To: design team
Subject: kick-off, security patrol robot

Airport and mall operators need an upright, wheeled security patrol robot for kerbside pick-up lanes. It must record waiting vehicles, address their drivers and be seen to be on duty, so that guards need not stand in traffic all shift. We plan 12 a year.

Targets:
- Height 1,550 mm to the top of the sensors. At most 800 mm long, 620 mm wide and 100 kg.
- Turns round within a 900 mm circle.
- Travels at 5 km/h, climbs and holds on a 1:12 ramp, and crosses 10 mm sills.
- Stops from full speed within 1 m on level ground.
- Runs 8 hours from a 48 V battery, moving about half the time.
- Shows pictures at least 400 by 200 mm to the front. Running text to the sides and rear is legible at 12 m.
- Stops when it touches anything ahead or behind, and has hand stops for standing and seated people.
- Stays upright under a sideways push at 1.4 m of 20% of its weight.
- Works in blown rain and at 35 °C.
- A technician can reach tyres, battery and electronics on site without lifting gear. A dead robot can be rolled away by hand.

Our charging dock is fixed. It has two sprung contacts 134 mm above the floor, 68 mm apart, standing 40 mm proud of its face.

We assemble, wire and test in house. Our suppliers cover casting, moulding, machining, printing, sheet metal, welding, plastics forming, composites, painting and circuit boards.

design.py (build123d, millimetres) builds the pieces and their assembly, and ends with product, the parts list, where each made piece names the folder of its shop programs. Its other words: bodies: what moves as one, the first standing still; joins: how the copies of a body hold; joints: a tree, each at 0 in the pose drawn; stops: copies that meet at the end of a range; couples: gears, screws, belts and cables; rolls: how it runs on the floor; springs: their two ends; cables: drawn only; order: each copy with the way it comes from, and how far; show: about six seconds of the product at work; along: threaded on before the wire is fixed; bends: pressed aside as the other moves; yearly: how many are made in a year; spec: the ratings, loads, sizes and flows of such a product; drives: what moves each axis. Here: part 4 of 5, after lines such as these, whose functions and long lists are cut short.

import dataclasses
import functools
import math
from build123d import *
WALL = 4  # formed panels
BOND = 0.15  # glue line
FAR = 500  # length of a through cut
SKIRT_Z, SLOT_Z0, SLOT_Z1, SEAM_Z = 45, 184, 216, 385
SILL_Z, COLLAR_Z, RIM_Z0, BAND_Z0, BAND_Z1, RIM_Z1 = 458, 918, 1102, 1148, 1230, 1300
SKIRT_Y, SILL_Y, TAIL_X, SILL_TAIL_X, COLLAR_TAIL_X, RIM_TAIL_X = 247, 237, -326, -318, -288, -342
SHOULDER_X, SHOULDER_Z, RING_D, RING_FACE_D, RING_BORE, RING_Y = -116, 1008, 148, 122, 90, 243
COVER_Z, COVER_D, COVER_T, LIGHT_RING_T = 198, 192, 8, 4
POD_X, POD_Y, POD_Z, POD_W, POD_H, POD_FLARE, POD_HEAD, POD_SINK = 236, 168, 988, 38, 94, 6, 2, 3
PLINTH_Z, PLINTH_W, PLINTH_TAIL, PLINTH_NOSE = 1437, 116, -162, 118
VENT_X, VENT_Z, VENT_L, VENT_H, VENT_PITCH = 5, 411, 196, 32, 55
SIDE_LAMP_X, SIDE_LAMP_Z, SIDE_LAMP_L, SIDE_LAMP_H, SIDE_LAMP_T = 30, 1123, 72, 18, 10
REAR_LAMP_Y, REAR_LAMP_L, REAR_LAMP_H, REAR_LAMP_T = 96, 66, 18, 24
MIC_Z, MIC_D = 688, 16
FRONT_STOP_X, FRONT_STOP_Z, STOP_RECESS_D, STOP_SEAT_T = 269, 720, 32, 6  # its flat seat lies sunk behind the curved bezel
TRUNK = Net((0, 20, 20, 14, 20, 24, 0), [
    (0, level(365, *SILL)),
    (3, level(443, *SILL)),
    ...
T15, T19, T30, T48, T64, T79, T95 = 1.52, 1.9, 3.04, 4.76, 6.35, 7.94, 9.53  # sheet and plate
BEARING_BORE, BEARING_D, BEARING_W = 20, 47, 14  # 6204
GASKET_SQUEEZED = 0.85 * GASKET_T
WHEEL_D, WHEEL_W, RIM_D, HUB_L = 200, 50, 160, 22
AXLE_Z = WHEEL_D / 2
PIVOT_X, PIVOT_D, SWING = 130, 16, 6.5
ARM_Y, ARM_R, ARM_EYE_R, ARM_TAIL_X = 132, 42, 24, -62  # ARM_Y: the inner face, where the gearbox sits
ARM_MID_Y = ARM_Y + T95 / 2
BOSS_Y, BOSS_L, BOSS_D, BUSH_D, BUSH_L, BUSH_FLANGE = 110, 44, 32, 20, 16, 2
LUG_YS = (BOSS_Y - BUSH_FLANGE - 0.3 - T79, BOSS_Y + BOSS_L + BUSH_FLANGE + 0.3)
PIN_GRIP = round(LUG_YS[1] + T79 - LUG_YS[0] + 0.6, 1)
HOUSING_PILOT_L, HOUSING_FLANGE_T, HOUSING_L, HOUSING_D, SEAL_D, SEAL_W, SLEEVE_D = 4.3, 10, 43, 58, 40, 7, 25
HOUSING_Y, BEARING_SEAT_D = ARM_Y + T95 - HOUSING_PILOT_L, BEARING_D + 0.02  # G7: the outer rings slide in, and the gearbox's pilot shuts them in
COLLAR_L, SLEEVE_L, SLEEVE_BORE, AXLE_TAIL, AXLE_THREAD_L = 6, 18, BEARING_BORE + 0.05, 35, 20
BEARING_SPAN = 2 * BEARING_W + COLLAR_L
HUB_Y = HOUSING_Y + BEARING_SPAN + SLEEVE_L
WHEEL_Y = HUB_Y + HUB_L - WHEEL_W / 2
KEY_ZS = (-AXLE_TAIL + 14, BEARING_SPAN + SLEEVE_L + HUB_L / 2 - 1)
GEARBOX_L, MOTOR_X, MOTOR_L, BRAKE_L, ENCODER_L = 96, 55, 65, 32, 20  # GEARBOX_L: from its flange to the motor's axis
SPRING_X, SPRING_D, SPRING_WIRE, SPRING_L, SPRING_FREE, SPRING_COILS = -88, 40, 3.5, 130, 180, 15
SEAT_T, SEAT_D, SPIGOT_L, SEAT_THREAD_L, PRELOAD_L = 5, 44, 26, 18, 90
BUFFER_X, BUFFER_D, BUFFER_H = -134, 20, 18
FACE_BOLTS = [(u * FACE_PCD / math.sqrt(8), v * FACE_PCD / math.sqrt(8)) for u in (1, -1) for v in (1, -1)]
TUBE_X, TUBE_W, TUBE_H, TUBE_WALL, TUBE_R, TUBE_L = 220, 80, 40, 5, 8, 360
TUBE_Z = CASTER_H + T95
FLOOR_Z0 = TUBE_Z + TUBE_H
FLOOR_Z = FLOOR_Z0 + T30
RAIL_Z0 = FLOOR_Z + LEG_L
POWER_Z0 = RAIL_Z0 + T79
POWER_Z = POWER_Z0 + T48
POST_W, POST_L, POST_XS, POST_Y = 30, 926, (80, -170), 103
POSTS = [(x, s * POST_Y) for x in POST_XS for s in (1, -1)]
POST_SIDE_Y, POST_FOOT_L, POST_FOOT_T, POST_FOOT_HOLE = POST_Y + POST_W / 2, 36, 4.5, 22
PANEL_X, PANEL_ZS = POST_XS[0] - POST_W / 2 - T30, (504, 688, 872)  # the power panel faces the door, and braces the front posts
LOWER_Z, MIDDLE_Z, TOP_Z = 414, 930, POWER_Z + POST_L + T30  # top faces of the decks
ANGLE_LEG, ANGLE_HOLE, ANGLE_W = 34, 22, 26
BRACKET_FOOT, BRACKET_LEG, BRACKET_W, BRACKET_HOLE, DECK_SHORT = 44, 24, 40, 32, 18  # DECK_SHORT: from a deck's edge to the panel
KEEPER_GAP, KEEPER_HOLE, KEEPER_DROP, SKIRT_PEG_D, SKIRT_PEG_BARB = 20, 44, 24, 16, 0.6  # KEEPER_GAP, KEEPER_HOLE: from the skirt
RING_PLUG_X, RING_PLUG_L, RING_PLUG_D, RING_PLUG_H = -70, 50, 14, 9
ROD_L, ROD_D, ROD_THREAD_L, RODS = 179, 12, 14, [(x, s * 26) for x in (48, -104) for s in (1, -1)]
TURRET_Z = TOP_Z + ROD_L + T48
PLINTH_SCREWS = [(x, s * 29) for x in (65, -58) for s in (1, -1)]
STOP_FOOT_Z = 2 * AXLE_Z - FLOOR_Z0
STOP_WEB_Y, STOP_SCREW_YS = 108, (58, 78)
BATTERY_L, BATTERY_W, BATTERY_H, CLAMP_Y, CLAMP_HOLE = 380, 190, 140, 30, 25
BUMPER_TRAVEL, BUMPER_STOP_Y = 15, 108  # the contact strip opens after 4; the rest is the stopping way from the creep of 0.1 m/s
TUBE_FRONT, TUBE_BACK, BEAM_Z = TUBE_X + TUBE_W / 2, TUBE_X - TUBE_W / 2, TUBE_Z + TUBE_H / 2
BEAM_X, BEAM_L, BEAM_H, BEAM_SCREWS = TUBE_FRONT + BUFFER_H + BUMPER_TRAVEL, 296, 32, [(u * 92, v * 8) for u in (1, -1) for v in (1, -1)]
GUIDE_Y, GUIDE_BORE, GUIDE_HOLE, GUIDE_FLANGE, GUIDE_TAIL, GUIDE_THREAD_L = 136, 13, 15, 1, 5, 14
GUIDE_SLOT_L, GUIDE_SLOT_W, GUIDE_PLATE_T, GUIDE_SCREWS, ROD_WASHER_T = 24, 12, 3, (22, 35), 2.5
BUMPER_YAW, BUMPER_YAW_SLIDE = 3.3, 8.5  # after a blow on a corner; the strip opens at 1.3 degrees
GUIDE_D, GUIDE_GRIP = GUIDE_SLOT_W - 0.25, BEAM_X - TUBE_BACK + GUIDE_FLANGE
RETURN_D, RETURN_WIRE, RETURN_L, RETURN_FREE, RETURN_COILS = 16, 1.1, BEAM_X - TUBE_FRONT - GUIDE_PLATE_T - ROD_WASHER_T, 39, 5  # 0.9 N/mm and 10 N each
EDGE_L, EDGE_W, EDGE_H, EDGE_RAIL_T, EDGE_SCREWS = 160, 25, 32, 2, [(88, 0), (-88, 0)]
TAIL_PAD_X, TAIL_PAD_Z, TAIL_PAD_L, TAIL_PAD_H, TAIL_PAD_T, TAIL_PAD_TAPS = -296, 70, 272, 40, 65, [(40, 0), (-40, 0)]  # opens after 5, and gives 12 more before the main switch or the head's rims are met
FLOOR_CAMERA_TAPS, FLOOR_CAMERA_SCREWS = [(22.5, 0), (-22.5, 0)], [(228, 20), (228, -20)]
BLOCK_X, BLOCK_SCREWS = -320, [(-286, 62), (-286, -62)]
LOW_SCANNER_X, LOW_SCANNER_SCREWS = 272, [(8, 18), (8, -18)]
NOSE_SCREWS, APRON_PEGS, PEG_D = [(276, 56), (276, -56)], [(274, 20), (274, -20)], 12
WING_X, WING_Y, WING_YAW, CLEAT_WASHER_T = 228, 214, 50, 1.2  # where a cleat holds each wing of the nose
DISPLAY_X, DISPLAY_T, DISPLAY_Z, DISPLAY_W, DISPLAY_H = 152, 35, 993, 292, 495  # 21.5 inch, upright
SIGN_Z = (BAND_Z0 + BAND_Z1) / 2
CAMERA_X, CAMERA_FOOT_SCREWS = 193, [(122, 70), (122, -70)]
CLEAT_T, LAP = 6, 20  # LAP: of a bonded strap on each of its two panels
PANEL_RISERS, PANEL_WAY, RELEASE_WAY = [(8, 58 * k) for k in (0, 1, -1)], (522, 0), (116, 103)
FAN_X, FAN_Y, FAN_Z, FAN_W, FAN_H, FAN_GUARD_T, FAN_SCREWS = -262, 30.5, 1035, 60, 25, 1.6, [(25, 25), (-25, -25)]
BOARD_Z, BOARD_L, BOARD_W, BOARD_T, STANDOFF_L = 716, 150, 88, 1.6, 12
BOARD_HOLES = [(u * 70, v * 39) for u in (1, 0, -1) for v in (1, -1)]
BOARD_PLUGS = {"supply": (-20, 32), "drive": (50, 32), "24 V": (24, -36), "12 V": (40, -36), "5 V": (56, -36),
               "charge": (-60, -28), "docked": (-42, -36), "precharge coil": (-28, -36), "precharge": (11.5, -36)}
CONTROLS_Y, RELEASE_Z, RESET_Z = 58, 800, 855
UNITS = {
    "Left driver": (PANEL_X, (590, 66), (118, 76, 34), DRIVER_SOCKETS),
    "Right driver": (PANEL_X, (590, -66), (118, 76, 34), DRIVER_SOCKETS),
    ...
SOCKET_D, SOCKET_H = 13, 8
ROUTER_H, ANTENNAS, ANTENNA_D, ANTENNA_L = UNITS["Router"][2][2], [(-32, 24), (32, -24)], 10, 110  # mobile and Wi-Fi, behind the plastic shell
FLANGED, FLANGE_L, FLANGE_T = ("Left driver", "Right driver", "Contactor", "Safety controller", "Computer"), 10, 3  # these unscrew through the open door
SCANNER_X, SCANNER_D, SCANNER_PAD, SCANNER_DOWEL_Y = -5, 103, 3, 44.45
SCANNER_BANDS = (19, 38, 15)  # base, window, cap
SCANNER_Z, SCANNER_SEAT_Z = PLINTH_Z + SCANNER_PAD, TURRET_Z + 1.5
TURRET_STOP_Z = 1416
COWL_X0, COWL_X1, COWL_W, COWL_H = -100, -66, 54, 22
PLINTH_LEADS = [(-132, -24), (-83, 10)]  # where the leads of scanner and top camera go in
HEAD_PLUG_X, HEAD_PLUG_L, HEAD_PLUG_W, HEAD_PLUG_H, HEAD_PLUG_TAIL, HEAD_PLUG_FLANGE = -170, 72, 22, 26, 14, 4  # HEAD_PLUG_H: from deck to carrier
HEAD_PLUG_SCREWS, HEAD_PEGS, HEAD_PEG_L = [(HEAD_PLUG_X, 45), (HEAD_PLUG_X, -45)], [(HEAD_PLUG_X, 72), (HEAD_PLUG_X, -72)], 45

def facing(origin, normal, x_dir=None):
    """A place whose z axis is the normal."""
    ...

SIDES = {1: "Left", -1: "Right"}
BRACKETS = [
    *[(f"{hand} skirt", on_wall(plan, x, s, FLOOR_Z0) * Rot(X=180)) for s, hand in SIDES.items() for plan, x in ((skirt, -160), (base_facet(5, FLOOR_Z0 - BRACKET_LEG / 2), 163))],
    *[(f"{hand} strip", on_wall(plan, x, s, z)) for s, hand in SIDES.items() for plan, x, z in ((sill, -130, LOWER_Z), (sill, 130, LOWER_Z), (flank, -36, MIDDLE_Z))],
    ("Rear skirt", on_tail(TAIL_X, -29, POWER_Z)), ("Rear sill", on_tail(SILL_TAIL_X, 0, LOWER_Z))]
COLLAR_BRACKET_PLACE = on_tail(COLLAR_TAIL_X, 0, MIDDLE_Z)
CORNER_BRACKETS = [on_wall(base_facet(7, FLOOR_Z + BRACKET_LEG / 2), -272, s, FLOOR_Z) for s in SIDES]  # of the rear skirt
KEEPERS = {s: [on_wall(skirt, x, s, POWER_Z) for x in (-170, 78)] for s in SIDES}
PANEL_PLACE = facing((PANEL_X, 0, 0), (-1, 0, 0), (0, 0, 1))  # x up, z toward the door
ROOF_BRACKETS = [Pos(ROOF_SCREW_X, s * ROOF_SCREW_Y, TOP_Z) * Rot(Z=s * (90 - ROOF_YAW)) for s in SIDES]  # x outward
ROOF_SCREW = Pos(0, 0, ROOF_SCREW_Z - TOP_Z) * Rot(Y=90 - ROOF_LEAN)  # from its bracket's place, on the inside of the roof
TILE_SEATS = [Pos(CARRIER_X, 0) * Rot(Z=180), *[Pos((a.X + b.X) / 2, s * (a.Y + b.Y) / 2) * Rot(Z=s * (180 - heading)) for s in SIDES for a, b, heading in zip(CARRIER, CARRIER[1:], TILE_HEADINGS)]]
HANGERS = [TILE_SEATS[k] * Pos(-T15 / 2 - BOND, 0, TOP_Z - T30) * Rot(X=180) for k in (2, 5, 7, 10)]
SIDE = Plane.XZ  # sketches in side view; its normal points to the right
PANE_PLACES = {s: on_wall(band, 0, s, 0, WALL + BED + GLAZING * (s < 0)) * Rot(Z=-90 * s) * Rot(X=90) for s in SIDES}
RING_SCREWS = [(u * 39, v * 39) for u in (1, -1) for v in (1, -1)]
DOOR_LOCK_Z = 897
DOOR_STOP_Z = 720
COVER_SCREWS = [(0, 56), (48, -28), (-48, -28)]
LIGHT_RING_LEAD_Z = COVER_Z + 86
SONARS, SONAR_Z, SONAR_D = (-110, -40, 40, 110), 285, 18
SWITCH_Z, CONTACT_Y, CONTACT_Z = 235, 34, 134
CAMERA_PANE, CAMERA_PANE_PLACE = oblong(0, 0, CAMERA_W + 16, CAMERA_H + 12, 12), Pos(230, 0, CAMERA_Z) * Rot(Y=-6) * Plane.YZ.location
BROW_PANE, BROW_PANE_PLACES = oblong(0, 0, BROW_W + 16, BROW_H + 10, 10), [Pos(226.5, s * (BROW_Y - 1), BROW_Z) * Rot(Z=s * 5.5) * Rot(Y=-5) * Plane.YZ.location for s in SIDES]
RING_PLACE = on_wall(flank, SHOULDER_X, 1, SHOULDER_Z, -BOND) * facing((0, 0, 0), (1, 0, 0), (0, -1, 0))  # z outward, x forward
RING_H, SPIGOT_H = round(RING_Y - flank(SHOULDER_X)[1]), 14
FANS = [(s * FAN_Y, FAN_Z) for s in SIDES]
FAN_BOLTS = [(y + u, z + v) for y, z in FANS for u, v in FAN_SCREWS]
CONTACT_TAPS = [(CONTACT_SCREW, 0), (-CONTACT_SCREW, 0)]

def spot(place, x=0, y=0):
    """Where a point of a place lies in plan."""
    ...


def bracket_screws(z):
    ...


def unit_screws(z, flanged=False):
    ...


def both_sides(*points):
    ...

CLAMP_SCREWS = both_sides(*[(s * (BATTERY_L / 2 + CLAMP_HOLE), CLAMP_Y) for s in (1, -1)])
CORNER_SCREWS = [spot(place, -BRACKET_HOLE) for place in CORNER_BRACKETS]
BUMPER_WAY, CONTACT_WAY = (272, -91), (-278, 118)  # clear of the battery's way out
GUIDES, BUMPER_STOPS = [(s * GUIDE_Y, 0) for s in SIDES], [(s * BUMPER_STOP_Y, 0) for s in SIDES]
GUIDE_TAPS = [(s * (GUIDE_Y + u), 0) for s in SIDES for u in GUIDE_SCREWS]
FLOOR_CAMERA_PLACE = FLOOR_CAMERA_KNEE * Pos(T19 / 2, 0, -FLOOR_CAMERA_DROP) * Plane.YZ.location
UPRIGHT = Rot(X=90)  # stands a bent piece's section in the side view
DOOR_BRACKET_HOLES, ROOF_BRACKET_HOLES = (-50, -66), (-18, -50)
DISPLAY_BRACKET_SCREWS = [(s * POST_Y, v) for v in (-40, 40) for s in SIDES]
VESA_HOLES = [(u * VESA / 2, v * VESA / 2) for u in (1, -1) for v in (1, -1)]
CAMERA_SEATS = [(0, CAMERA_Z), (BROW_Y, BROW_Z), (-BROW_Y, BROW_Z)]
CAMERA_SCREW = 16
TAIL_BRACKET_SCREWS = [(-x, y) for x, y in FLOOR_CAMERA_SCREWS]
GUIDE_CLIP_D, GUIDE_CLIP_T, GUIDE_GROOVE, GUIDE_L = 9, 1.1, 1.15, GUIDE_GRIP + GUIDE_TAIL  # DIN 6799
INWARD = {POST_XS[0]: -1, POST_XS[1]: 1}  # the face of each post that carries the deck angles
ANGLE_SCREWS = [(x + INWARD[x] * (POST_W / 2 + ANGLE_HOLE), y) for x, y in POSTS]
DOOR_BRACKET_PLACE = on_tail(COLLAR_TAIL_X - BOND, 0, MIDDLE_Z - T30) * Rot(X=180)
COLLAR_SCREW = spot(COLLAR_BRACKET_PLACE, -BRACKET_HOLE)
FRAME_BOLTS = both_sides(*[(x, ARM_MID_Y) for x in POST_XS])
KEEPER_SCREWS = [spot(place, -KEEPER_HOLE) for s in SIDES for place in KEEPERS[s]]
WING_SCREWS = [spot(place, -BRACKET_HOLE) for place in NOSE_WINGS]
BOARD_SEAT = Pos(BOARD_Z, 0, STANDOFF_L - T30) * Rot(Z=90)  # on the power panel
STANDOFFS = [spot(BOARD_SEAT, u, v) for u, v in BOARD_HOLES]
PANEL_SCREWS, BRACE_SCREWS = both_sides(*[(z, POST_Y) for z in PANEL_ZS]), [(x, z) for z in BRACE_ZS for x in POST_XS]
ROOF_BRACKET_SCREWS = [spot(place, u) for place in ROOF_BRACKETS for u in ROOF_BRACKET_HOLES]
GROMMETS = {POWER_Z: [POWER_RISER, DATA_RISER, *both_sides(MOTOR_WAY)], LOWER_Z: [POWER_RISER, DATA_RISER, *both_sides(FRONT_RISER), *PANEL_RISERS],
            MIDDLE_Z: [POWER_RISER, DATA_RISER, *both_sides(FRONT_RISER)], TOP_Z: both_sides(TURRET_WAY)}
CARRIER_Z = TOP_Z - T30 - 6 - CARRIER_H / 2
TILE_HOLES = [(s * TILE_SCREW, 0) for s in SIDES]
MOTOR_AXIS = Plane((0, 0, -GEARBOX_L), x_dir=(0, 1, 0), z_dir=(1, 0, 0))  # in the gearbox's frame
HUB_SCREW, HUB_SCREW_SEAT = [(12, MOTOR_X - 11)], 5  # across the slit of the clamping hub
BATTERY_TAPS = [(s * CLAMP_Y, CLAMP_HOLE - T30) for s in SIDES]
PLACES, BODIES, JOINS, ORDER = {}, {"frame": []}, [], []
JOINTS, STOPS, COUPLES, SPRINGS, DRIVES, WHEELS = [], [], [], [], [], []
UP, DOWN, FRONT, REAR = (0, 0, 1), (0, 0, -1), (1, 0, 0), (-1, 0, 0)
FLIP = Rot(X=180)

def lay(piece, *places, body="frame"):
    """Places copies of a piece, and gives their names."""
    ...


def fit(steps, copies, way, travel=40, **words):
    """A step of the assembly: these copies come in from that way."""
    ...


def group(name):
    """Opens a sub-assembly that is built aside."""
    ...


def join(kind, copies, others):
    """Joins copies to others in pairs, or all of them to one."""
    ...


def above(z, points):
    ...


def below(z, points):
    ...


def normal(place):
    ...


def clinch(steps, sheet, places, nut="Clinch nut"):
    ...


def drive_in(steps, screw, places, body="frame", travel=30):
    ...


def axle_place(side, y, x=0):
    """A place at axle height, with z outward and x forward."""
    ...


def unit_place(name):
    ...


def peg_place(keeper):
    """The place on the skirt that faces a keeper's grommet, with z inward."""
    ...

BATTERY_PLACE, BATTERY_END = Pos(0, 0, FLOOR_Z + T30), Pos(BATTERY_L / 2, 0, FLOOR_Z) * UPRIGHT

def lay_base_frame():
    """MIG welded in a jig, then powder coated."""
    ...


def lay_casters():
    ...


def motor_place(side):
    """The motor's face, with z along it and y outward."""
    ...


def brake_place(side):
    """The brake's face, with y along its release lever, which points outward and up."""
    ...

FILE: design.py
def lay_drive(s):
    """A trailing arm with its gearmotor, axle and wheel, on a pin, two springs and two buffers."""
    arm, wheel, rotor = (f"{SIDES[s].lower()} {word}" for word in ("arm", "wheel", "rotor"))
    out, inward, face, housing, motor = (0, s, 0), (0, -s, 0), axle_place(s, ARM_Y), axle_place(s, HOUSING_Y), motor_place(s)
    steps = group(f"{wheel} axle")
    axle = fit(steps, lay("Axle", housing, body=wheel), out)
    for z, way in ((0, inward), (BEARING_W + COLLAR_L, out)):
        inner, outer = lay("Bearing inner ring", housing * Pos(0, 0, z), body=wheel), lay("Bearing outer ring", housing * Pos(0, 0, z), body=arm)
        fit(steps, inner + outer, way, 90)
        join("press", inner, axle)
    barrel = fit(steps, lay("Bearing housing", housing, body=arm), out, 110)
    fit(steps, lay("Seal sleeve", housing * Pos(0, 0, BEARING_SPAN), body=wheel), out, 70)
    # Seal and keys are tight by their standard tolerances, and drawn at their nominal sizes
    join("press", fit(steps, lay("Lip seal", housing * Pos(0, 0, HOUSING_L - SEAL_W - 0.5), body=arm), out, 70), barrel)
    join("press", fit(steps, lay("Key", *[housing * Pos(0, 0, z) for z in KEY_ZS], body=wheel), FRONT, 50), axle)

    steps = group(arm)
    blade = fit(steps, lay("Swing arm", face, body=arm), out)
    eye = fit(steps, lay("Pivot boss", axle_place(s, BOSS_Y, PIVOT_X), body=arm), out, 50)
    tail = fit(steps, lay("Arm tail", Pos(0, s * ARM_MID_Y, AXLE_Z) * Rot(X=90 - 90 * s), body=arm), REAR)
    join("weld", eye + tail, blade)
    join("press", fit(steps, lay("Pivot bush", axle_place(s, BOSS_Y, PIVOT_X), body=arm), inward), eye)
    join("press", fit(steps, lay("Pivot bush", axle_place(s, BOSS_Y + BOSS_L, PIVOT_X) * FLIP, body=arm), out), eye)
    foot = Pos(SPRING_X, s * ARM_MID_Y, AXLE_Z + T95 / 2)
    fit(steps, lay("Spring seat", foot, body=arm), UP)
    drive_in(steps, "Cap screw M10x25", [foot * Pos(0, 0, -T95) * FLIP], arm)
    gears = lay("Gearbox input", face * MOTOR_AXIS.location, body=rotor) + lay("Gearbox output", face, body=wheel)
    fit(steps, lay("Gearbox case", face, body=arm) + gears, inward)
    fit(steps, [f"@{wheel} axle"], out, 70)
    drive_in(steps, "Cap screw M5x30", [housing * Pos(u, v, HOUSING_PILOT_L + HOUSING_FLANGE_T) for u, v in FACE_BOLTS], arm, 40)
    servo = lay("Motor stator", motor, body=arm) + lay("Motor rotor", motor, body=rotor)
    fit(steps, servo + lay("Motor brake", brake_place(s), body=arm) + lay("Motor encoder", motor * Pos(0, 0, MOTOR_L + BRAKE_L), body=arm), FRONT)
    drive_in(steps, "Cap screw M5x16", [motor * Pos(u, v, 8) for u, v in FACE_BOLTS], arm)
    drive_in(steps, "Cap screw M5x16", [face * MOTOR_AXIS.location * SIDE.location * Pos(*HUB_SCREW[0], HUB_SCREW_SEAT)], rotor, 50)
    join("clamp", gears[:1], servo[1:])
    hub = fit(steps, lay("Wheel hub", axle_place(s, HUB_Y), body=wheel), out, 90)
    tyre = fit(steps, lay("Tyre", axle_place(s, WHEEL_Y), body=wheel), out, 90)
    join("press", tyre, hub)  # stretched 2.5 % onto the rim, and bonded as well
    fit(steps, lay("Wheel nut", axle_place(s, HUB_Y + HUB_L), body=wheel), out)  # 20 N m

    head = foot * Pos(0, 0, 2 * SEAT_T + SPRING_L)
    drive_in(ORDER, "Preload screw", [head * Pos(0, 0, PRELOAD_L + 2 - SEAT_THREAD_L)], travel=100)  # sets the preload
    fit(ORDER, lay("Lock nut", *below(RAIL_Z0, [spot(foot)])), DOWN, 90)
    fit(ORDER, lay("Lock nut", head), DOWN)
    fit(ORDER, lay("Spring seat", head * FLIP), DOWN)
    spring = fit(ORDER, lay("Arm spring", foot * Pos(0, 0, SEAT_T)), DOWN, 150)
    upper = fit(ORDER, lay("Buffer", Pos(BUFFER_X, s * ARM_MID_Y, FLOOR_Z0) * FLIP), DOWN)
    ride = fit(ORDER, lay("Ride spring", Pos(BUFFER_X, s * ARM_MID_Y, FLOOR_Z0) * FLIP), DOWN)
    join("press", ride, upper)
    fit(ORDER, [f"@{arm}"], DOWN, 200)
    pin_place = axle_place(s, LUG_YS[1] + T79, PIVOT_X) * FLIP
    pin = fit(ORDER, lay("Pivot pin", pin_place), out, 80)
    join("snap", fit(ORDER, lay("Pin clip", pin_place * Pos(0, 0, PIN_GRIP) * Rot(Z=90 * s)), DOWN), pin)
    fit(ORDER, lay("Stop bracket", facing((BUFFER_X, 0, 0), (s, 0, 0), out)), DOWN, 110)
    drive_in(ORDER, "Screw M5x10", below(FLOOR_Z0 - T48, [(BUFFER_X, s * y) for y in STOP_SCREW_YS]))
    lower = lay("Buffer", Pos(BUFFER_X, s * ARM_MID_Y, STOP_FOOT_Z))
    ORDER.append({"put": lower, "path": [(0, 0, 8), (0, s * 120, 0)]})

    JOINTS.append({"name": arm, "type": "hinge", "on": "frame", "moves": arm, "at": (PIVOT_X, s * ARM_Y, AXLE_Z), "axis": (0, 1, 0), "range": (-SWING, SWING)})
    JOINTS.append({"name": wheel, "type": "hinge", "on": arm, "moves": wheel, "at": (0, s * (HOUSING_Y + BEARING_SPAN / 2), AXLE_Z), "axis": (0, 1, 0)})
    JOINTS.append({"name": rotor, "type": "hinge", "on": arm, "moves": rotor, "at": tuple(motor.position), "axis": FRONT})
    STOPS.extend([{"joint": arm, "at": SWING, "between": tail + upper}, {"joint": arm, "at": -SWING, "between": tail + lower}])
    SPRINGS.append({"copy": spring[0], "from": [arm, tuple((foot * Pos(0, 0, SEAT_T)).position)], "to": ["frame", tuple((head * Pos(0, 0, -SEAT_T)).position)]})
    SPRINGS.append({"copy": ride[0], "from": [arm, (BUFFER_X, s * ARM_MID_Y, AXLE_Z + T95 / 2)], "to": ["frame", (BUFFER_X, s * ARM_MID_Y, FLOOR_Z0)]})  # the tail leaves it in droop
    COUPLES.append({"follows": rotor, "drive": wheel, "ratio": 20 * s, "between": gears, "unit": True})
    DRIVES.append({"joint": wheel, "by": servo, "rated": 10.8, "peak": 20, "speed": 900, "brake": True})  # 0.64 N m x 20 x 0.85, at 150 rpm
    WHEELS.append([wheel, *tyre])

def lay_base_equipment():
    join("snap", fit(ORDER, lay("Floor grommet", *above(FLOOR_Z0, [BUMPER_WAY, CONTACT_WAY])), UP), ["Floor plate-1"])
    steps = group("charging block")
    fit(steps, lay("Contact block", Pos()), UP)
    fit(steps, lay("Charging contact", *[facing((BLOCK_X, s * CONTACT_Y, CONTACT_Z), REAR, (0, 1, 0)) for s in SIDES]), REAR)
    drive_in(steps, "Cap screw M5x16", [facing((BLOCK_X + 10, s * CONTACT_Y + u, CONTACT_Z), FRONT) for s in SIDES for u, _ in CONTACT_TAPS])
    fit(ORDER, ["@charging block"], DOWN)
    drive_in(ORDER, "Tapping screw", above(FLOOR_Z, BLOCK_SCREWS))
    fit(ORDER, lay("Battery stop", BATTERY_END), UP)
    drive_in(ORDER, "Screw M5x12", above(FLOOR_Z + T30, CLAMP_SCREWS[:2]))
    fit(ORDER, lay("Low scanner", Pos(LOW_SCANNER_X, 0, FLOOR_Z)) + lay("Fuse holder", unit_place("Fuse holder")), UP)
    drive_in(ORDER, "Screw M4x10", below(FLOOR_Z0, unit_screws(FLOOR_Z) + [(LOW_SCANNER_X + u, v) for u, v in LOW_SCANNER_SCREWS]))
    steps = group("floor camera")
    fit(steps, lay("Floor camera bracket", UPRIGHT), UP)
    fit(steps, lay("Floor camera", FLOOR_CAMERA_PLACE), normal(FLOOR_CAMERA_PLACE))
    drive_in(steps, "Screw M3x6", [FLOOR_CAMERA_PLACE * Pos(u, v, -T19) * FLIP for u, v in FLOOR_CAMERA_TAPS])
    fit(ORDER, ["@floor camera"], DOWN)
    drive_in(ORDER, "Screw M5x10", below(TUBE_Z - T19, FLOOR_CAMERA_SCREWS))
    steps = group("tail bumper")
    fit(steps, lay("Tail bracket", UPRIGHT), UP)
    fit(steps, lay("Tail bumper", Pos(TAIL_PAD_X, 0, TAIL_PAD_Z)), REAR)
    drive_in(steps, "Screw M5x10", [facing((TAIL_PAD_X + T30, y, TAIL_PAD_Z), FRONT) for y, _ in TAIL_PAD_TAPS])
    fit(ORDER, ["@tail bumper"], DOWN)
    drive_in(ORDER, "Screw M5x10", below(TUBE_Z - T30, TAIL_BRACKET_SCREWS))


def on_beam(x, points, way=FRONT):
    """Places across the robot at the height of the bumper's beam."""
    return [facing((x, y, BEAM_Z + v), way, (0, 1, 0)) for y, v in points]


def lay_bumper():
    """It floats on two sprung rods in the front cross tube, and comes off whole when their clips are drawn from below."""
    fit(ORDER, lay("Guide plate", *[facing((TUBE_FRONT, s * GUIDE_Y, BEAM_Z), FRONT, (0, s, 0)) for s in SIDES]), FRONT)
    drive_in(ORDER, "Screw M5x10", on_beam(TUBE_FRONT + GUIDE_PLATE_T, GUIDE_TAPS))
    buffers = fit(ORDER, lay("Buffer", *on_beam(TUBE_FRONT, BUMPER_STOPS)), FRONT)
    middle = on_beam(TUBE_FRONT, [(0, 0)])
    fit(ORDER, lay("Contact rail", *middle) + lay("Contact strip", *middle), FRONT, 60)
    drive_in(ORDER, "Screw M5x10", on_beam(TUBE_FRONT + EDGE_RAIL_T, EDGE_SCREWS))

    steps = group("bumper cover")
    cover = fit(steps, lay("Bumper cover", Pos(), body="bumper"), UP)
    join("glue", fit(steps, lay("Bumper cleat", Pos(), body="bumper"), REAR, 120), cover)
    steps = group("bumper")
    beam = fit(steps, lay("Bumper beam", *on_beam(BEAM_X, [(0, 0)]), body="bumper"), UP)
    rods = fit(steps, lay("Bumper rod", *on_beam(BEAM_X, GUIDES, REAR), body="bumper"), REAR)
    drive_in(steps, "Screw M5x16", on_beam(BEAM_X + T48, GUIDES), "bumper")
    fit(steps, ["@bumper cover"], FRONT, 120)
    drive_in(steps, "Tapping screw", on_beam(BEAM_X, BEAM_SCREWS, REAR), "bumper")
    seats = on_beam(BEAM_X - RETURN_L, GUIDES)
    springs = fit(steps, lay("Bumper spring", *seats), REAR, GUIDE_L + 10)
    fit(steps, lay("Rod washer", *on_beam(TUBE_FRONT + GUIDE_PLATE_T, GUIDES)), REAR, GUIDE_L)
    fit(ORDER, ["@bumper"], FRONT, 160)
    clips = fit(ORDER, lay("Rod clip", *[facing((BEAM_X - GUIDE_GRIP, y, BEAM_Z), REAR, UP) for y, _ in GUIDES], body="bumper"), DOWN)
    join("snap", clips, rods)

    JOINTS.append({"name": "bumper", "type": "turn-slide", "on": "frame", "moves": "bumper", "at": (TUBE_BACK + TUBE_WALL / 2 + BUMPER_TRAVEL / 2, 0, BEAM_Z), "axis": FRONT, "about": UP,
                   "range": {"slide": (-BUMPER_TRAVEL, 0), "turn": (-BUMPER_YAW, BUMPER_YAW)}, "after": {"bumper.slide": -BUMPER_YAW_SLIDE}})
    STOPS.extend([{"joint": "bumper.slide", "at": -BUMPER_TRAVEL, "between": beam + buffers[:1]}, {"joint": "bumper.slide", "at": 0, "between": [clips[0], "Guide bush-1"]}])
    SPRINGS.extend({"copy": spring, "from": ["frame", tuple(seat.position)], "to": ["bumper", tuple(seat.position + (RETURN_L, 0, 0))]} for spring, seat in zip(springs, seats))


def lay_battery():
    """It slides in and out under the finished body, with door and rear skirt off."""
    steps = group("battery")
    fit(steps, lay("Battery", BATTERY_PLACE), UP)
    drive_in(steps, "Cap screw M6x10", [BATTERY_PLACE * facing((BATTERY_L / 2, y, z), FRONT) for y, z in BATTERY_TAPS])
    fit(ORDER, ["@battery"], REAR, 540)
    fit(ORDER, lay("Battery clamp", Rot(Z=180) * BATTERY_END), REAR, 140)
    drive_in(ORDER, "Screw M5x12", above(FLOOR_Z + T30, CLAMP_SCREWS[2:]))
    drive_in(ORDER, "Screw M6x10", [BATTERY_PLACE * facing((-BATTERY_L / 2 - T30, y, z), REAR) for y, z in BATTERY_TAPS])


def lay_deck(steps, piece, z, t, clinched):
    """A deck with the clinch nuts under it and its grommets."""
    deck = fit(steps, lay(piece, Pos(0, 0, z - t)), UP)
    clinch(steps, deck, below(z - t, bracket_screws(z) + clinched))
    join("snap", fit(steps, lay("Grommet" if t == T30 else "Power deck grommet", *above(z - t, GROMMETS[z])), UP), deck)
    return deck


def lay_deck_angles(steps, deck, z):
    clinch(steps, deck, above(z, ANGLE_SCREWS))
    fit(steps, lay("Deck angle", *[facing((x + INWARD[x] * POST_W / 2, y, z - T30), (0, INWARD[x], 0), (INWARD[x], 0, 0)) for x, y in POSTS]), DOWN)
    drive_in(steps, "Screw M5x10", below(z - 2 * T30, ANGLE_SCREWS))


BOARD_PLACE = PANEL_PLACE * BOARD_SEAT
RELEASE_PLACE, RESET_PLACE = (facing((PANEL_X, CONTROLS_Y, z), REAR, (0, 1, 0)) for z in (RELEASE_Z, RESET_Z))
TILES = [seat * Pos(T15 / 2, 0, SIGN_Z) * Plane.YZ.location for seat in TILE_SEATS]


def slot_nuts(steps, faces):
    """Drops slot nuts down the posts in pairs, the lowest first."""
    for pair in zip(faces[::2], faces[1::2]):
        fit(steps, lay("Slot nut", *pair), UP, TOP_Z - pair[0].position.Z + 30)
    return faces


def thread_deck(steps, name, z):
    faces = slot_nuts(steps, [facing((x + INWARD[x] * POST_W / 2, y, z - T30 - ANGLE_HOLE), (INWARD[x], 0, 0), (0, 1, 0)) for x, y in POSTS])
    fit(steps, [f"@{name}"], UP, TOP_Z - z + 60)
    for pair in (faces[:2], faces[2:]):
        drive_in(steps, "Screw M6x10", [face * Pos(0, 0, T30) for face in pair])


def lay_upper_frame():
    steps = group("lower deck")
    deck = lay_deck(steps, "Lower deck", LOWER_Z, T30, [])
    clinch(steps, deck, below(LOWER_Z - T30, unit_screws(LOWER_Z, True)), "Unit nut")
    join("snap", fit(steps, lay("Floor grommet", *above(LOWER_Z - T30, both_sides(RELEASE_WAY))), UP), deck)
    lay_deck_angles(steps, deck, LOWER_Z)
    fit(steps, lay("Computer", unit_place("Computer")) + lay("Inertial unit", unit_place("Inertial unit")), UP)
    drive_in(steps, "Screw M4x10", below(LOWER_Z - T30, unit_screws(LOWER_Z)))
    drive_in(steps, "Screw M4x10", above(LOWER_Z + FLANGE_T, unit_screws(LOWER_Z, True)))

    steps = group("middle deck")
    deck = lay_deck(steps, "Middle deck", MIDDLE_Z, T30, [])
    lay_deck_angles(steps, deck, MIDDLE_Z)
    holes = [spot(DOOR_BRACKET_PLACE, u) for u in DOOR_BRACKET_HOLES]
    clinch(steps, deck, above(MIDDLE_Z, holes))
    keeper = fit(steps, lay("Door bracket", DOOR_BRACKET_PLACE * UPRIGHT), DOWN)
    clinch(steps, keeper, [facing((DOOR_BRACKET_PLACE.position.X + T30, 0, DOOR_LOCK_Z), FRONT)])
    drive_in(steps, "Screw M5x10", below(MIDDLE_Z - 2 * T30, holes))
    fit(steps, [lay(name, unit_place(name))[0] for name in ("Router", "Amplifier", "Lamp controller")], UP)
    drive_in(steps, "Screw M4x10", below(MIDDLE_Z - T30, unit_screws(MIDDLE_Z)))
    drive_in(steps, "Antenna", [unit_place("Router") * place for place in above(ROUTER_H, ANTENNAS)])

    steps = group("head")
    deck = lay_deck(steps, "Top deck", TOP_Z, T30, CAMERA_FOOT_SCREWS + ROOF_BRACKET_SCREWS)
    clinch(steps, deck, below(TOP_Z - T30, HEAD_PLUG_SCREWS), "Unit nut")
    fit(steps, lay("Head socket", Pos(HEAD_PLUG_X, 0, TOP_Z)), UP)
    drive_in(steps, "Screw M4x10", above(TOP_Z + HEAD_PLUG_FLANGE, HEAD_PLUG_SCREWS))
    holes = [spot(place, -BRACKET_HOLE) for place in HANGERS]
    clinch(steps, deck, above(TOP_Z, holes))
    hangers = fit(steps, lay("Shell bracket", *[place * UPRIGHT for place in HANGERS]), DOWN)
    drive_in(steps, "Screw M5x10", below(TOP_Z - T30 - T19, holes))
    join("glue", hangers, fit(steps, lay("Sign carrier", Pos(0, 0, CARRIER_Z)), DOWN))
    for tile in TILES:
        fit(steps, lay("Sign tile", tile), normal(tile))
        drive_in(steps, "Screw M3x6", [tile * Pos(u, v, -T15) * FLIP for u, v in TILE_HOLES])
    fit(steps, lay("Camera bracket", UPRIGHT), UP)
    drive_in(steps, "Screw M5x10", above(TOP_Z + T19, CAMERA_FOOT_SCREWS))
    seats = [Pos(CAMERA_X, y, z) * Plane.YZ.location for y, z in CAMERA_SEATS]
    fit(steps, lay("Front camera", seats[0]) + lay("Brow lamp", *seats[1:]), FRONT)
    drive_in(steps, "Screw M3x6", [seat * Pos(s * CAMERA_SCREW, 0, -T19) * FLIP for seat in seats for s in SIDES])
    fit(steps, lay("Turret rod", *above(TOP_Z, RODS)), UP)
    drive_in(steps, "Screw M5x12", below(TOP_Z - T30, RODS))
    turret = fit(steps, lay("Turret plate", Pos(0, 0, TURRET_Z - T48)), UP)
    clinch(steps, turret, below(TURRET_Z - T48, PLINTH_SCREWS))
    drive_in(steps, "Screw M5x16", above(TURRET_Z, RODS))
    for place in ROOF_BRACKETS:
        bracket, seat = fit(steps, lay("Roof bracket", place * UPRIGHT), UP), place * ROOF_SCREW
        clinch(steps, bracket, [seat * Pos(0, 0, -T30) * FLIP])
        join("glue", fit(steps, lay("Sealing washer", seat), normal(seat)), bracket)
    drive_in(steps, "Screw M5x10", above(TOP_Z + T30, ROOF_BRACKET_SCREWS))

    steps = group("power panel")
    panel, feet = fit(steps, lay("Power panel", PANEL_PLACE), REAR), unit_screws(PANEL_X, True)
    clinch(steps, panel, [PANEL_PLACE * place for place in below(-T30, feet)], "Unit nut")
    join("press", fit(steps, lay("Standoff", *[PANEL_PLACE * place for place in above(-T30, STANDOFFS)]), FRONT), panel)
    join("snap", fit(steps, lay("Grommet", PANEL_PLACE * Pos(*PANEL_WAY, -T30)), REAR), panel)
    fit(steps, lay("Power board", BOARD_PLACE), REAR)
    drive_in(steps, "Screw M3x6", [BOARD_PLACE * Pos(u, v, BOARD_T) for u, v in BOARD_HOLES])
    drivers = lay("Motor driver", *[unit_place(f"{hand} driver") for hand in SIDES.values()])
    fit(steps, drivers + [lay(name, unit_place(name))[0] for name in ("Contactor", "Safety controller")], REAR)
    drive_in(steps, "Screw M4x10", [PANEL_PLACE * place for place in above(FLANGE_T, feet)], travel=60)
    lay_switch(steps, RELEASE_PLACE, ["Release handle"], T30)
    lay_switch(steps, RESET_PLACE, ["Reset button"], T30)

    steps = group("upper frame")
    deck = lay_deck(steps, "Power deck", POWER_Z, T48, NOSE_SCREWS + WING_SCREWS)
    clinch(steps, deck, above(POWER_Z, KEEPER_SCREWS))
    for place in KEEPERS[1] + KEEPERS[-1]:
        keeper, eye = fit(steps, lay("Skirt keeper", place * Pos(0, 0, -T48) * FLIP * UPRIGHT), DOWN), peg_place(place) * Pos(0, 0, KEEPER_GAP + T30) * FLIP
        join("snap", fit(steps, lay("Peg grommet", eye), normal(eye)), keeper)
    drive_in(steps, "Screw M5x12", below(POWER_Z0 - T30, KEEPER_SCREWS))
    join("snap", fit(steps, lay("Release grommet", *above(POWER_Z0, both_sides(RELEASE_WAY))), UP), deck)
    fit(steps, [lay(name, unit_place(name))[0] for name in ("Converter 24 V", "Converter 12 V", "Converter 5 V")], UP)
    drive_in(steps, "Screw M4x12", below(POWER_Z0, unit_screws(POWER_Z)))
    fit(steps, lay("Post", *above(POWER_Z, POSTS)), UP)
    drive_in(steps, "Screw M8x20", below(POWER_Z0, POSTS))
    for s in SIDES:
        faces = slot_nuts(steps, [facing((x, s * POST_SIDE_Y, POWER_Z + POST_FOOT_HOLE), (0, s, 0), FRONT) for x in POST_XS])
        fit(steps, lay("Post foot", *[Pos(x, s * POST_SIDE_Y, POWER_Z) * Rot(Z=90 * s) for x in POST_XS]), (0, s, 0))
        drive_in(steps, "Screw M6x12", [face * Pos(0, 0, POST_FOOT_T) for face in faces])
    thread_deck(steps, "lower deck", LOWER_Z)
    faces = slot_nuts(steps, [facing((PANEL_X + T30, y, z), REAR, (0, 1, 0)) for z, y in PANEL_SCREWS])
    steps.append({"put": ["@power panel"], "path": [(-60, 0, 0), (0, 0, POST_L)]})
    for face in faces:
        steps.append({"put": lay("Screw M6x10", face * Pos(0, 0, T30)), "path": [(-60, 0, 0), (0, face.position.Y, 0)]})
    thread_deck(steps, "middle deck", MIDDLE_Z)
    for s in SIDES:
        faces = slot_nuts(steps, [facing((x, s * POST_SIDE_Y, z), (0, s, 0), FRONT) for x, z in BRACE_SCREWS])
        fit(steps, lay("Side brace", Pos(0, s * (POST_SIDE_Y + T19 / 2), 0) * UPRIGHT), (0, s, 0), 120)
        drive_in(steps, "Screw M6x10", [face * Pos(0, 0, T19) for face in faces])
    faces = slot_nuts(steps, [facing((POST_XS[0] + POST_W / 2, y, DISPLAY_Z + v), FRONT, (0, 1, 0)) for y, v in DISPLAY_BRACKET_SCREWS])
    fit(steps, lay("Display bracket", Pos(0, 0, DISPLAY_Z)), FRONT, 80)
    drive_in(steps, "Screw M6x10", [face * Pos(0, 0, T30) for face in faces])
    display = fit(steps, lay("Display", Pos(DISPLAY_X, 0, DISPLAY_Z)), FRONT)
    drive_in(steps, "Screw M4x10", [facing((DISPLAY_X - T30, u, DISPLAY_Z + v), REAR) for u, v in VESA_HOLES])
    join("glue", fit(steps, lay("Light shield", Pos(0, 0, DISPLAY_Z - DISPLAY_H / 2 - BOND - T15)), DOWN), display)
    fit(steps, ["@head"], UP, 130)
    drive_in(steps, "Screw M8x20", above(TOP_Z, POSTS))
    fit(ORDER, ["@upper frame"], UP, 60)
    for place in above(POWER_Z + POST_FOOT_T, FRAME_BOLTS):
        ORDER.append({"put": lay("Screw M8x20", place), "path": [(0, 0, 30), (0, place.position.Y, 0)]})


def lay_panel(name):
    """Opens the sub-assembly of a panel, and bonds its brackets in."""
    steps = group(name.lower())
    panel = fit(steps, lay(name, Pos()), UP)
    for place in (place for owner, place in BRACKETS if owner == name):
        join("glue", fit(steps, lay("Shell bracket", place * UPRIGHT), -place.x_axis.direction), panel)
    return steps, panel


def lay_nut_bracket(name, place):
    """A shell bracket with a clinch nut, for a screw from below."""
    steps = group(name)
    bracket = fit(steps, lay("Collar bracket", place * UPRIGHT), UP)
    clinch(steps, bracket, [place * Pos(-BRACKET_HOLE, 0, T19)])
    return bracket


def bracket_holes(*panels):
    return [place * Pos(-BRACKET_HOLE, 0, T19) for owner, place in BRACKETS if owner in panels]


def seal_in(screw, places):
    """Screws from outside, each on a washer that it squeezes."""
    fit(ORDER, lay("Sealing washer", *places), normal(places[0]))
    drive_in(ORDER, screw, [place * Pos(0, 0, GASKET_SQUEEZED) for place in places])


def lay_switch(steps, place, pieces=("Stop body", "Stop mushroom"), t=WALL):
    fit(steps, lay("Button gasket", place), normal(place))
    fit(steps, [lay(piece, place)[0] for piece in pieces], normal(place), 60)
    fit(steps, lay("Panel nut", place * Pos(0, 0, -t) * FLIP), normal(place * FLIP), 42)


def about_shoulder(side):
    """Turns what sits at the left shoulder over to the right."""
    return Pos(0, 0, SHOULDER_Z) * Rot(X=90 - 90 * side) * Pos(0, 0, -SHOULDER_Z)


SPEAKERS = {s: about_shoulder(s) * RING_PLACE * Pos(0, 0, -WALL - BOND) for s in SIDES}
SIDE_LAMPS = {s: facing((SIDE_LAMP_X, s * 231.5, SIDE_LAMP_Z), (0, s, 0), FRONT) for s in SIDES}
REAR_LAMPS = {s: facing((-271, s * REAR_LAMP_Y, SHOULDER_Z), REAR, (0, s, 0)) for s in SIDES}
SONAR_PLACES = [facing((TAIL_X + 5 * (abs(y) > 90), y, SONAR_Z), REAR) for y in SONARS]
MIC_PLACE = facing((277, 0, MIC_Z), FRONT)
FRONT_STOP_PLACE = facing((FRONT_STOP_X, 0, FRONT_STOP_Z), FRONT, (0, -1, 0))
RING_PLUGS = {s: facing((RING_PLUG_X, s * (SKIRT_Y - WALL - BOND), LIGHT_RING_LEAD_Z), (0, -s, 0), FRONT) for s in SIDES}
DOOR_FOOT, DOOR_HEAD = (Vector(TRUNK.rows[k][1][-1]) for k in (2, 3))


def on_door(z):
    """A place on the leaning middle of the rear door, with z outward."""
    rise = DOOR_HEAD - DOOR_FOOT
    return facing(DOOR_FOOT + rise * ((z - DOOR_FOOT.Z) / rise.Z), (-rise.Z, 0, rise.X), (0, 1, 0))


def lay_side_skirts():
    """They go on last. Two screws and a pull take one off, and lay open its wheel and springs."""
    for s, hand in SIDES.items():
        out, inward = (0, s, 0), (0, -s, 0)
        steps, panel = lay_panel(f"{hand} skirt")
        pegs = lay("Skirt peg", *[peg_place(place) for place in KEEPERS[s]])
        join("glue", fit(steps, pegs + lay("Ring plug", RING_PLUGS[s]), inward), panel)
        cover = facing((0, s * SKIRT_Y, COVER_Z), out, (-s, 0, 0))
        join("glue", fit(steps, lay("Light ring", cover * Pos(0, 0, BOND)), out), panel)
        fit(steps, lay("Wheel cover", cover * Pos(0, 0, BOND)), out)
        drive_in(steps, "Tapping screw", [cover * Pos(u, v, -WALL) * FLIP for u, v in COVER_SCREWS])
        fit(ORDER, [f"@{hand.lower()} skirt"], out, 160)
        drive_in(ORDER, "Screw M5x10", bracket_holes(f"{hand} skirt"))
        join("snap", pegs, [peg.replace("Skirt peg", "Peg grommet") for peg in pegs])


def lay_base_shell():
    lay_bumper()
    steps, panel = lay_panel("Nose")
    for piece in ("Nose cleat", "Left nose cleat", "Right nose cleat"):
        join("glue", fit(steps, lay(piece, Pos()), REAR), panel)
    fit(ORDER, ["@nose"], FRONT, 260)
    seats = above(POWER_Z + CLEAT_T, NOSE_SCREWS + WING_SCREWS)
    fit(ORDER, lay("Cleat washer", *seats), UP)
    drive_in(ORDER, "Screw M5x16", [seat * Pos(0, 0, CLEAT_WASHER_T) for seat in seats])  # 2 N m
    lay_battery()
    corners = [lay_nut_bracket(f"{hand.lower()} corner bracket", place) for hand, place in zip(SIDES.values(), CORNER_BRACKETS)]
    steps, panel = lay_panel("Rear skirt")
    for hand, bracket in zip(SIDES.values(), corners):
        fit(steps, [f"@{hand.lower()} corner bracket"], FRONT, 120)
        join("glue", bracket, panel)
    join("glue", fit(steps, lay("Sonar", *SONAR_PLACES), REAR), panel)
    join("glue", fit(steps, lay("Left corner bumper", Pos()) + lay("Right corner bumper", Pos()), REAR), panel)
    lay_switch(steps, facing((TAIL_X, 0, SWITCH_Z), REAR, (0, 1, 0)), ["Main switch"])
    fit(ORDER, ["@rear skirt"], REAR, 160)
    drive_in(ORDER, "Screw M5x10", below(FLOOR_Z0, CORNER_SCREWS))
    ORDER.append({"put": lay("Screw M5x10", *bracket_holes("Rear skirt")), "path": [(0, 0, SEAM_Z + 12 - POWER_Z), (-120, 0, 0)]})


def lay_straps(steps, name, side_panel, middle_panel, *left_path):
    for s, hand in SIDES.items():
        steps.append({"put": lay(f"{hand} {name}", Pos()), "path": [(x, s * y, z) for x, y, z in left_path]})
        join("glue", [f"{hand} {side_panel}-1", f"{middle_panel}-1"], steps[-1]["put"])


def bed(steps, name, pieces):
    """Adhesive is gunned in between pieces that a jig holds."""
    steps.append({"put": lay(name, Pos()), "in_place": "poured"})
    join("glue", pieces, steps[-1]["put"])


def lay_back_shell():
    """Strips, side panels, sill and collar are bonded into one in a jig. It slides on from behind, and is screwed down while the front is open."""
    for s, hand in SIDES.items():
        out, inward, seat = (0, s, 0), (0, -s, 0), about_shoulder(s) * RING_PLACE
        steps, panel = lay_panel(f"{hand} strip")
        join("glue", fit(steps, lay("Sill vent", facing((VENT_X, s * (SILL_Y - WALL - BOND), VENT_Z), out, (-s, 0, 0))), inward), panel)
        join("glue", fit(steps, lay(f"{hand} side panel", Pos()), inward, 120), panel)
        shoulder = fit(steps, lay("Shoulder ring", seat), normal(seat))
        fit(steps, lay("Speaker", SPEAKERS[s]), normal(seat * FLIP))
        drive_in(steps, "Tapping screw", [SPEAKERS[s] * Pos(u, v, -1.5) * FLIP for u, v in RING_SCREWS])
        join("glue", fit(steps, lay(f"{hand} shoulder cap", seat * Pos(0, 0, RING_H)), normal(seat)), shoulder)
    lay_panel("Rear sill")
    bracket = lay_nut_bracket("collar bracket", COLLAR_BRACKET_PLACE)
    steps, collar = lay_panel("Rear collar")
    join("glue", fit(steps, lay("Rear lamp", *REAR_LAMPS.values()) + lay("Air outlet", Pos()), REAR), collar)
    fit(steps, ["@collar bracket"], FRONT)
    duct, seat = fit(steps, lay("Fan duct", Pos()), FRONT), Plane.YZ.offset(FAN_X).location
    join("glue", bracket + duct, collar)
    clinch(steps, duct, [seat * place for place in above(0, FAN_BOLTS)], "Fan nut")
    fit(steps, lay("Fan", *[seat * place for place in above(0, FANS)]), FRONT)
    fit(steps, lay("Fan guard", *[seat * place for place in above(FAN_H, FANS)]), FRONT)
    drive_in(steps, "Screw M4x35", [seat * place for place in above(FAN_H + FAN_GUARD_T, FAN_BOLTS)], travel=45)

    steps, strips = group("back shell"), ["Left strip-1", "Right strip-1"]
    for name, way in (("rear collar", UP), ("left strip", (0, 1, 0)), ("right strip", (0, -1, 0)), ("rear sill", REAR)):
        fit(steps, [f"@{name}"], way, 160)
    lay_straps(steps, "sill strap", "strip", "Rear sill", (20, -20, 0))
    lay_straps(steps, "collar strap", "strip", "Rear collar", (60, 0, 0))
    for hand in SIDES.values():
        join("glue", collar + [f"{hand} side panel-1"], fit(steps, lay(f"{hand} door seal", Pos()), FRONT, 30))
    join("glue", collar + strips, fit(steps, lay("Flank seal", Pos()), UP, 60))
    fit(ORDER, ["@back shell"], REAR, 560)
    ORDER.append({"put": lay("Screw M5x10", *bracket_holes("Left strip", "Right strip")), "path": [(0, 0, 20), (FAR, 0, 0)]})
    for place in bracket_holes("Rear sill") + below(MIDDLE_Z - T30, [COLLAR_SCREW]):
        ORDER.append({"put": lay("Screw M5x10", place), "path": [tuple(place.z_axis.direction * 70), (-160, 0, 0)]})


def lay_front_shell():
    """Surround, rims, roof and bezel are bonded into one in a jig. It is lowered over the head, and lifts off again with six screws from outside."""
    steps = group("head plug")
    carrier = fit(steps, lay("Plug carrier", Pos()), UP)
    fit(steps, lay("Head plug", Pos(HEAD_PLUG_X, 0, TOP_Z + HEAD_PLUG_H) * FLIP), DOWN, 100)
    drive_in(steps, "Tapping screw", below(TOP_Z + HEAD_PLUG_H - HEAD_PLUG_FLANGE, HEAD_PLUG_SCREWS))

    steps = group("roof")
    plinth = fit(steps, lay("Turret plinth", Pos()), UP)
    grips = lay("Scanner grommet", Pos(*PLINTH_LEADS[0], PLINTH_Z - WALL)) + lay("Camera grommet", Pos(*PLINTH_LEADS[1], PLINTH_Z + COWL_H - WALL))
    join("snap", fit(steps, grips, UP), plinth)
    lay_switch(steps, facing((PLINTH_TAIL, 0, TURRET_STOP_Z), REAR, (0, 1, 0)))
    roof = fit(steps, lay("Roof", Pos()), DOWN, 80)
    join("glue", roof, plinth)
    fit(steps, ["@head plug"], DOWN, 120)
    join("glue", carrier, roof)
    levels = [Pos(SCANNER_X, 0, SCANNER_Z + sum(SCANNER_BANDS[:k])) for k in range(4)]
    scanner = fit(steps, lay("Scanner base", levels[0]) + lay("Scanner window", levels[1]) + lay("Scanner cap", levels[2]), UP)
    drive_in(steps, "Scanner screw", below(SCANNER_SEAT_Z, [(SCANNER_X, 0)]))
    join("glue", fit(steps, lay("Top camera", levels[3]), UP), scanner[2:])

    for s, hand in SIDES.items():
        steps, panel = lay_panel(f"{hand} cheek")
        join("glue", fit(steps, lay("Blue lamp" if s > 0 else "Red lamp", SIDE_LAMPS[s]), (0, s, 0)), panel)

    steps, bezel = lay_panel("Bezel")
    ledge = fit(steps, lay("Cover ledge", Pos()), REAR, 200)
    bed(steps, "Cover bed", ledge + bezel + fit(steps, lay("Display cover", Pos()), FRONT, 160))
    bed(steps, "Camera bed", bezel + fit(steps, lay("Camera window", CAMERA_PANE_PLACE), REAR, 160))
    for hand, place in zip(SIDES.values(), BROW_PANE_PLACES):
        bed(steps, f"{hand} brow bed", bezel + fit(steps, lay("Brow window", place), REAR, 160))
    housings = [lay(f"{hand} lamp housing", Pos())[0] for hand in SIDES.values()]
    join("glue", fit(steps, housings + lay("Microphone", MIC_PLACE), FRONT, 160), bezel)
    join("glue", fit(steps, lay("Front lamp", *[Pos(POD_X - POD_SINK, s * POD_Y, POD_Z) for s in SIDES]), FRONT), housings)
    join("glue", fit(steps, lay("Stop seat", Pos()), REAR, 160), bezel)
    lay_switch(steps, FRONT_STOP_PLACE, t=STOP_SEAT_T)

    steps, apron = lay_panel("Apron")
    join("glue", fit(steps, lay("Apron cleat", Pos()), REAR), apron)

    steps, cheeks = group("front shell"), ["Left cheek-1", "Right cheek-1"]
    fit(steps, ["@roof"], UP)
    hood = fit(steps, lay("Hood", Pos()), FRONT, 200)
    panes = fit(steps, lay("Rear band", Pos(0, 0, SIGN_Z)) + lay("Side pane", *PANE_PLACES.values()), DOWN)
    for name, way in (("left cheek", (0, 1, 0)), ("right cheek", (0, -1, 0)), ("apron", DOWN)):
        fit(steps, [f"@{name}"], way, 160)
    rims = fit(steps, lay("Lower rim", Pos()) + lay("Head rim", Pos()), REAR, 80)
    lay_straps(steps, "lower cleat", "cheek", "Apron", (-20, -20, 0))
    lay_straps(steps, "upper cleat", "cheek", "Hood", (-100, -100, 0), (300, 0, 0))
    lay_straps(steps, "lower strap", "cheek", "Lower rim", (20, -20, 0))
    lay_straps(steps, "head strap", "cheek", "Head rim", (20, -20, 0))
    bed(steps, "Band bed", panes + cheeks + rims)
    fit(steps, ["@bezel"], FRONT, 260)
    bed(steps, "Roof seal", roof + plinth + hood + cheeks + rims[1:])
    bed(steps, "Bezel seal", bezel + hood + cheeks + apron)
    ORDER.append({"put": ["@front shell"], "path": [(0, 0, 340), (700, 0, 0)]})
    seal_in("Screw M5x20", above(PLINTH_Z, PLINTH_SCREWS))
    for place in ROOF_BRACKETS:
        seal_in("Screw M5x12", [place * ROOF_SCREW * Pos(0, 0, GASKET_SQUEEZED + WALL + 0.05)])


def lay_door():
    steps, door = lay_panel("Rear door")
    join("glue", fit(steps, lay("Door hook", on_door(LOWER_Z) * Pos(0, 0, -WALL - BOND) * FLIP) + lay("Door baffle", Pos()), FRONT), door)
    lay_switch(steps, on_door(DOOR_STOP_Z))
    ORDER.append({"put": ["@rear door"], "turn": {"at": (DOOR_FOOT.X + WALL, 0, SILL_Z), "axis": (0, 1, 0), "angle": -1.5}, "path": [(0, 0, 10), (1, 0, 50), (-120, 0, 0)]})
    seal_in("Door lock", [facing((COLLAR_TAIL_X, 0, DOOR_LOCK_Z), REAR)])


lay_base_frame()
for side in SIDES:
    lay_drive(side)
lay_casters()
lay_base_equipment()
lay_upper_frame()
lay_base_shell()
lay_back_shell()
lay_front_shell()
lay_door()
lay_side_skirts()


# ---------------------------------------------------------------- harness
def socket(unit, k):
    """The mouth of a socket on top of a bought unit."""
    _, _, (_, _, height), sockets = UNITS[unit]
    return point(unit_place(unit), *sockets[k], height + SOCKET_H)


def plug(name, pin=0):
    """A connector's place on the power board, or that of a pin beside its middle."""
    return point(BOARD_PLACE * Pos(*BOARD_PLUGS[name]), pin, 0, BOARD_T)


def point(place, x=0, y=0, z=0):
    return tuple((place * Pos(x, y, z)).position)


def over(end, z):
    return (end[0], end[1], z)


def arch(a, b, z, *via):
    """Up from one socket, across at a level, and down to another."""
    return [a, over(a, z), *[over(v, z) for v in via], over(b, z), b]


def lane(hole, k):
    """One of seven places side by side in a grommet."""
    return tuple(Vector(hole) + Vector(11, 0).rotate(Axis.Z, 60 * k) * (k < 6))[:2]


def riser(start, z0, way, z1):
    """Up from a socket, across to a grommet, and through the decks to another level."""
    return [start, over(start, z0), over(way, z0), over(way, z1)]


def drop(end, z):
    return [over(end, z), end]


def before(end, x):
    return (x, end[1], end[2])


def patch(a, b, x):
    """Out from one socket of the power panel, across, and into another."""
    return [a, before(a, x), before(b, x), b]

def to_panel(z, way, x, end):
    """From a level under the lower deck, up through a grommet and into a socket of the power panel."""
    return [over(way, z), over(way, LOWER_Z + 30), before(end, x), end]


def from_computer(k, end, x=-10):
    """Up from the computer, and forward to a point on the power panel."""
    return [socket("Computer", k), over(socket("Computer", k), end[2]), before(end, x), end]


def to_computer(z, way, k):
    """From a level under the lower deck, up through a grommet and down into the computer."""
    return [over(way, z), over(way, 506), *drop(socket("Computer", k), 506)]


def to_head(u, v, z):
    """From a level under the top deck, up into the head socket."""
    return drop((HEAD_PLUG_X + u, v, TOP_Z - HEAD_PLUG_TAIL), z)


def from_head(u, v, z):
    """Up from the head plug, to a level under the roof."""
    return drop((HEAD_PLUG_X + u, v, TOP_Z + HEAD_PLUG_H + HEAD_PLUG_TAIL), z)[::-1]


def cable(d, corners, moving=("frame", 0), finish="black rubber", bend=3.3):
    """A cable through corners, each rounded to so many diameters; its first points may ride on a moving body."""
    points = [Vector(c) for c in corners]
    ways = [(b - a).normalized() for a, b in zip(points, points[1:])]
    through = [(points[0], ways[0])]
    for corner, a, b in zip(points[1:], ways, ways[1:]):
        reach = bend * d * math.tan(math.radians(a.get_angle(b)) / 2)
        through += [(corner - a * reach, a), (corner + b * reach, b)]
    through.append((points[-1], ways[-1]))
    return {"d": d, "finish": finish, "through": [[moving[0] if k < moving[1] else "frame", tuple(p), tuple(way)] for k, (p, way) in enumerate(through)]}
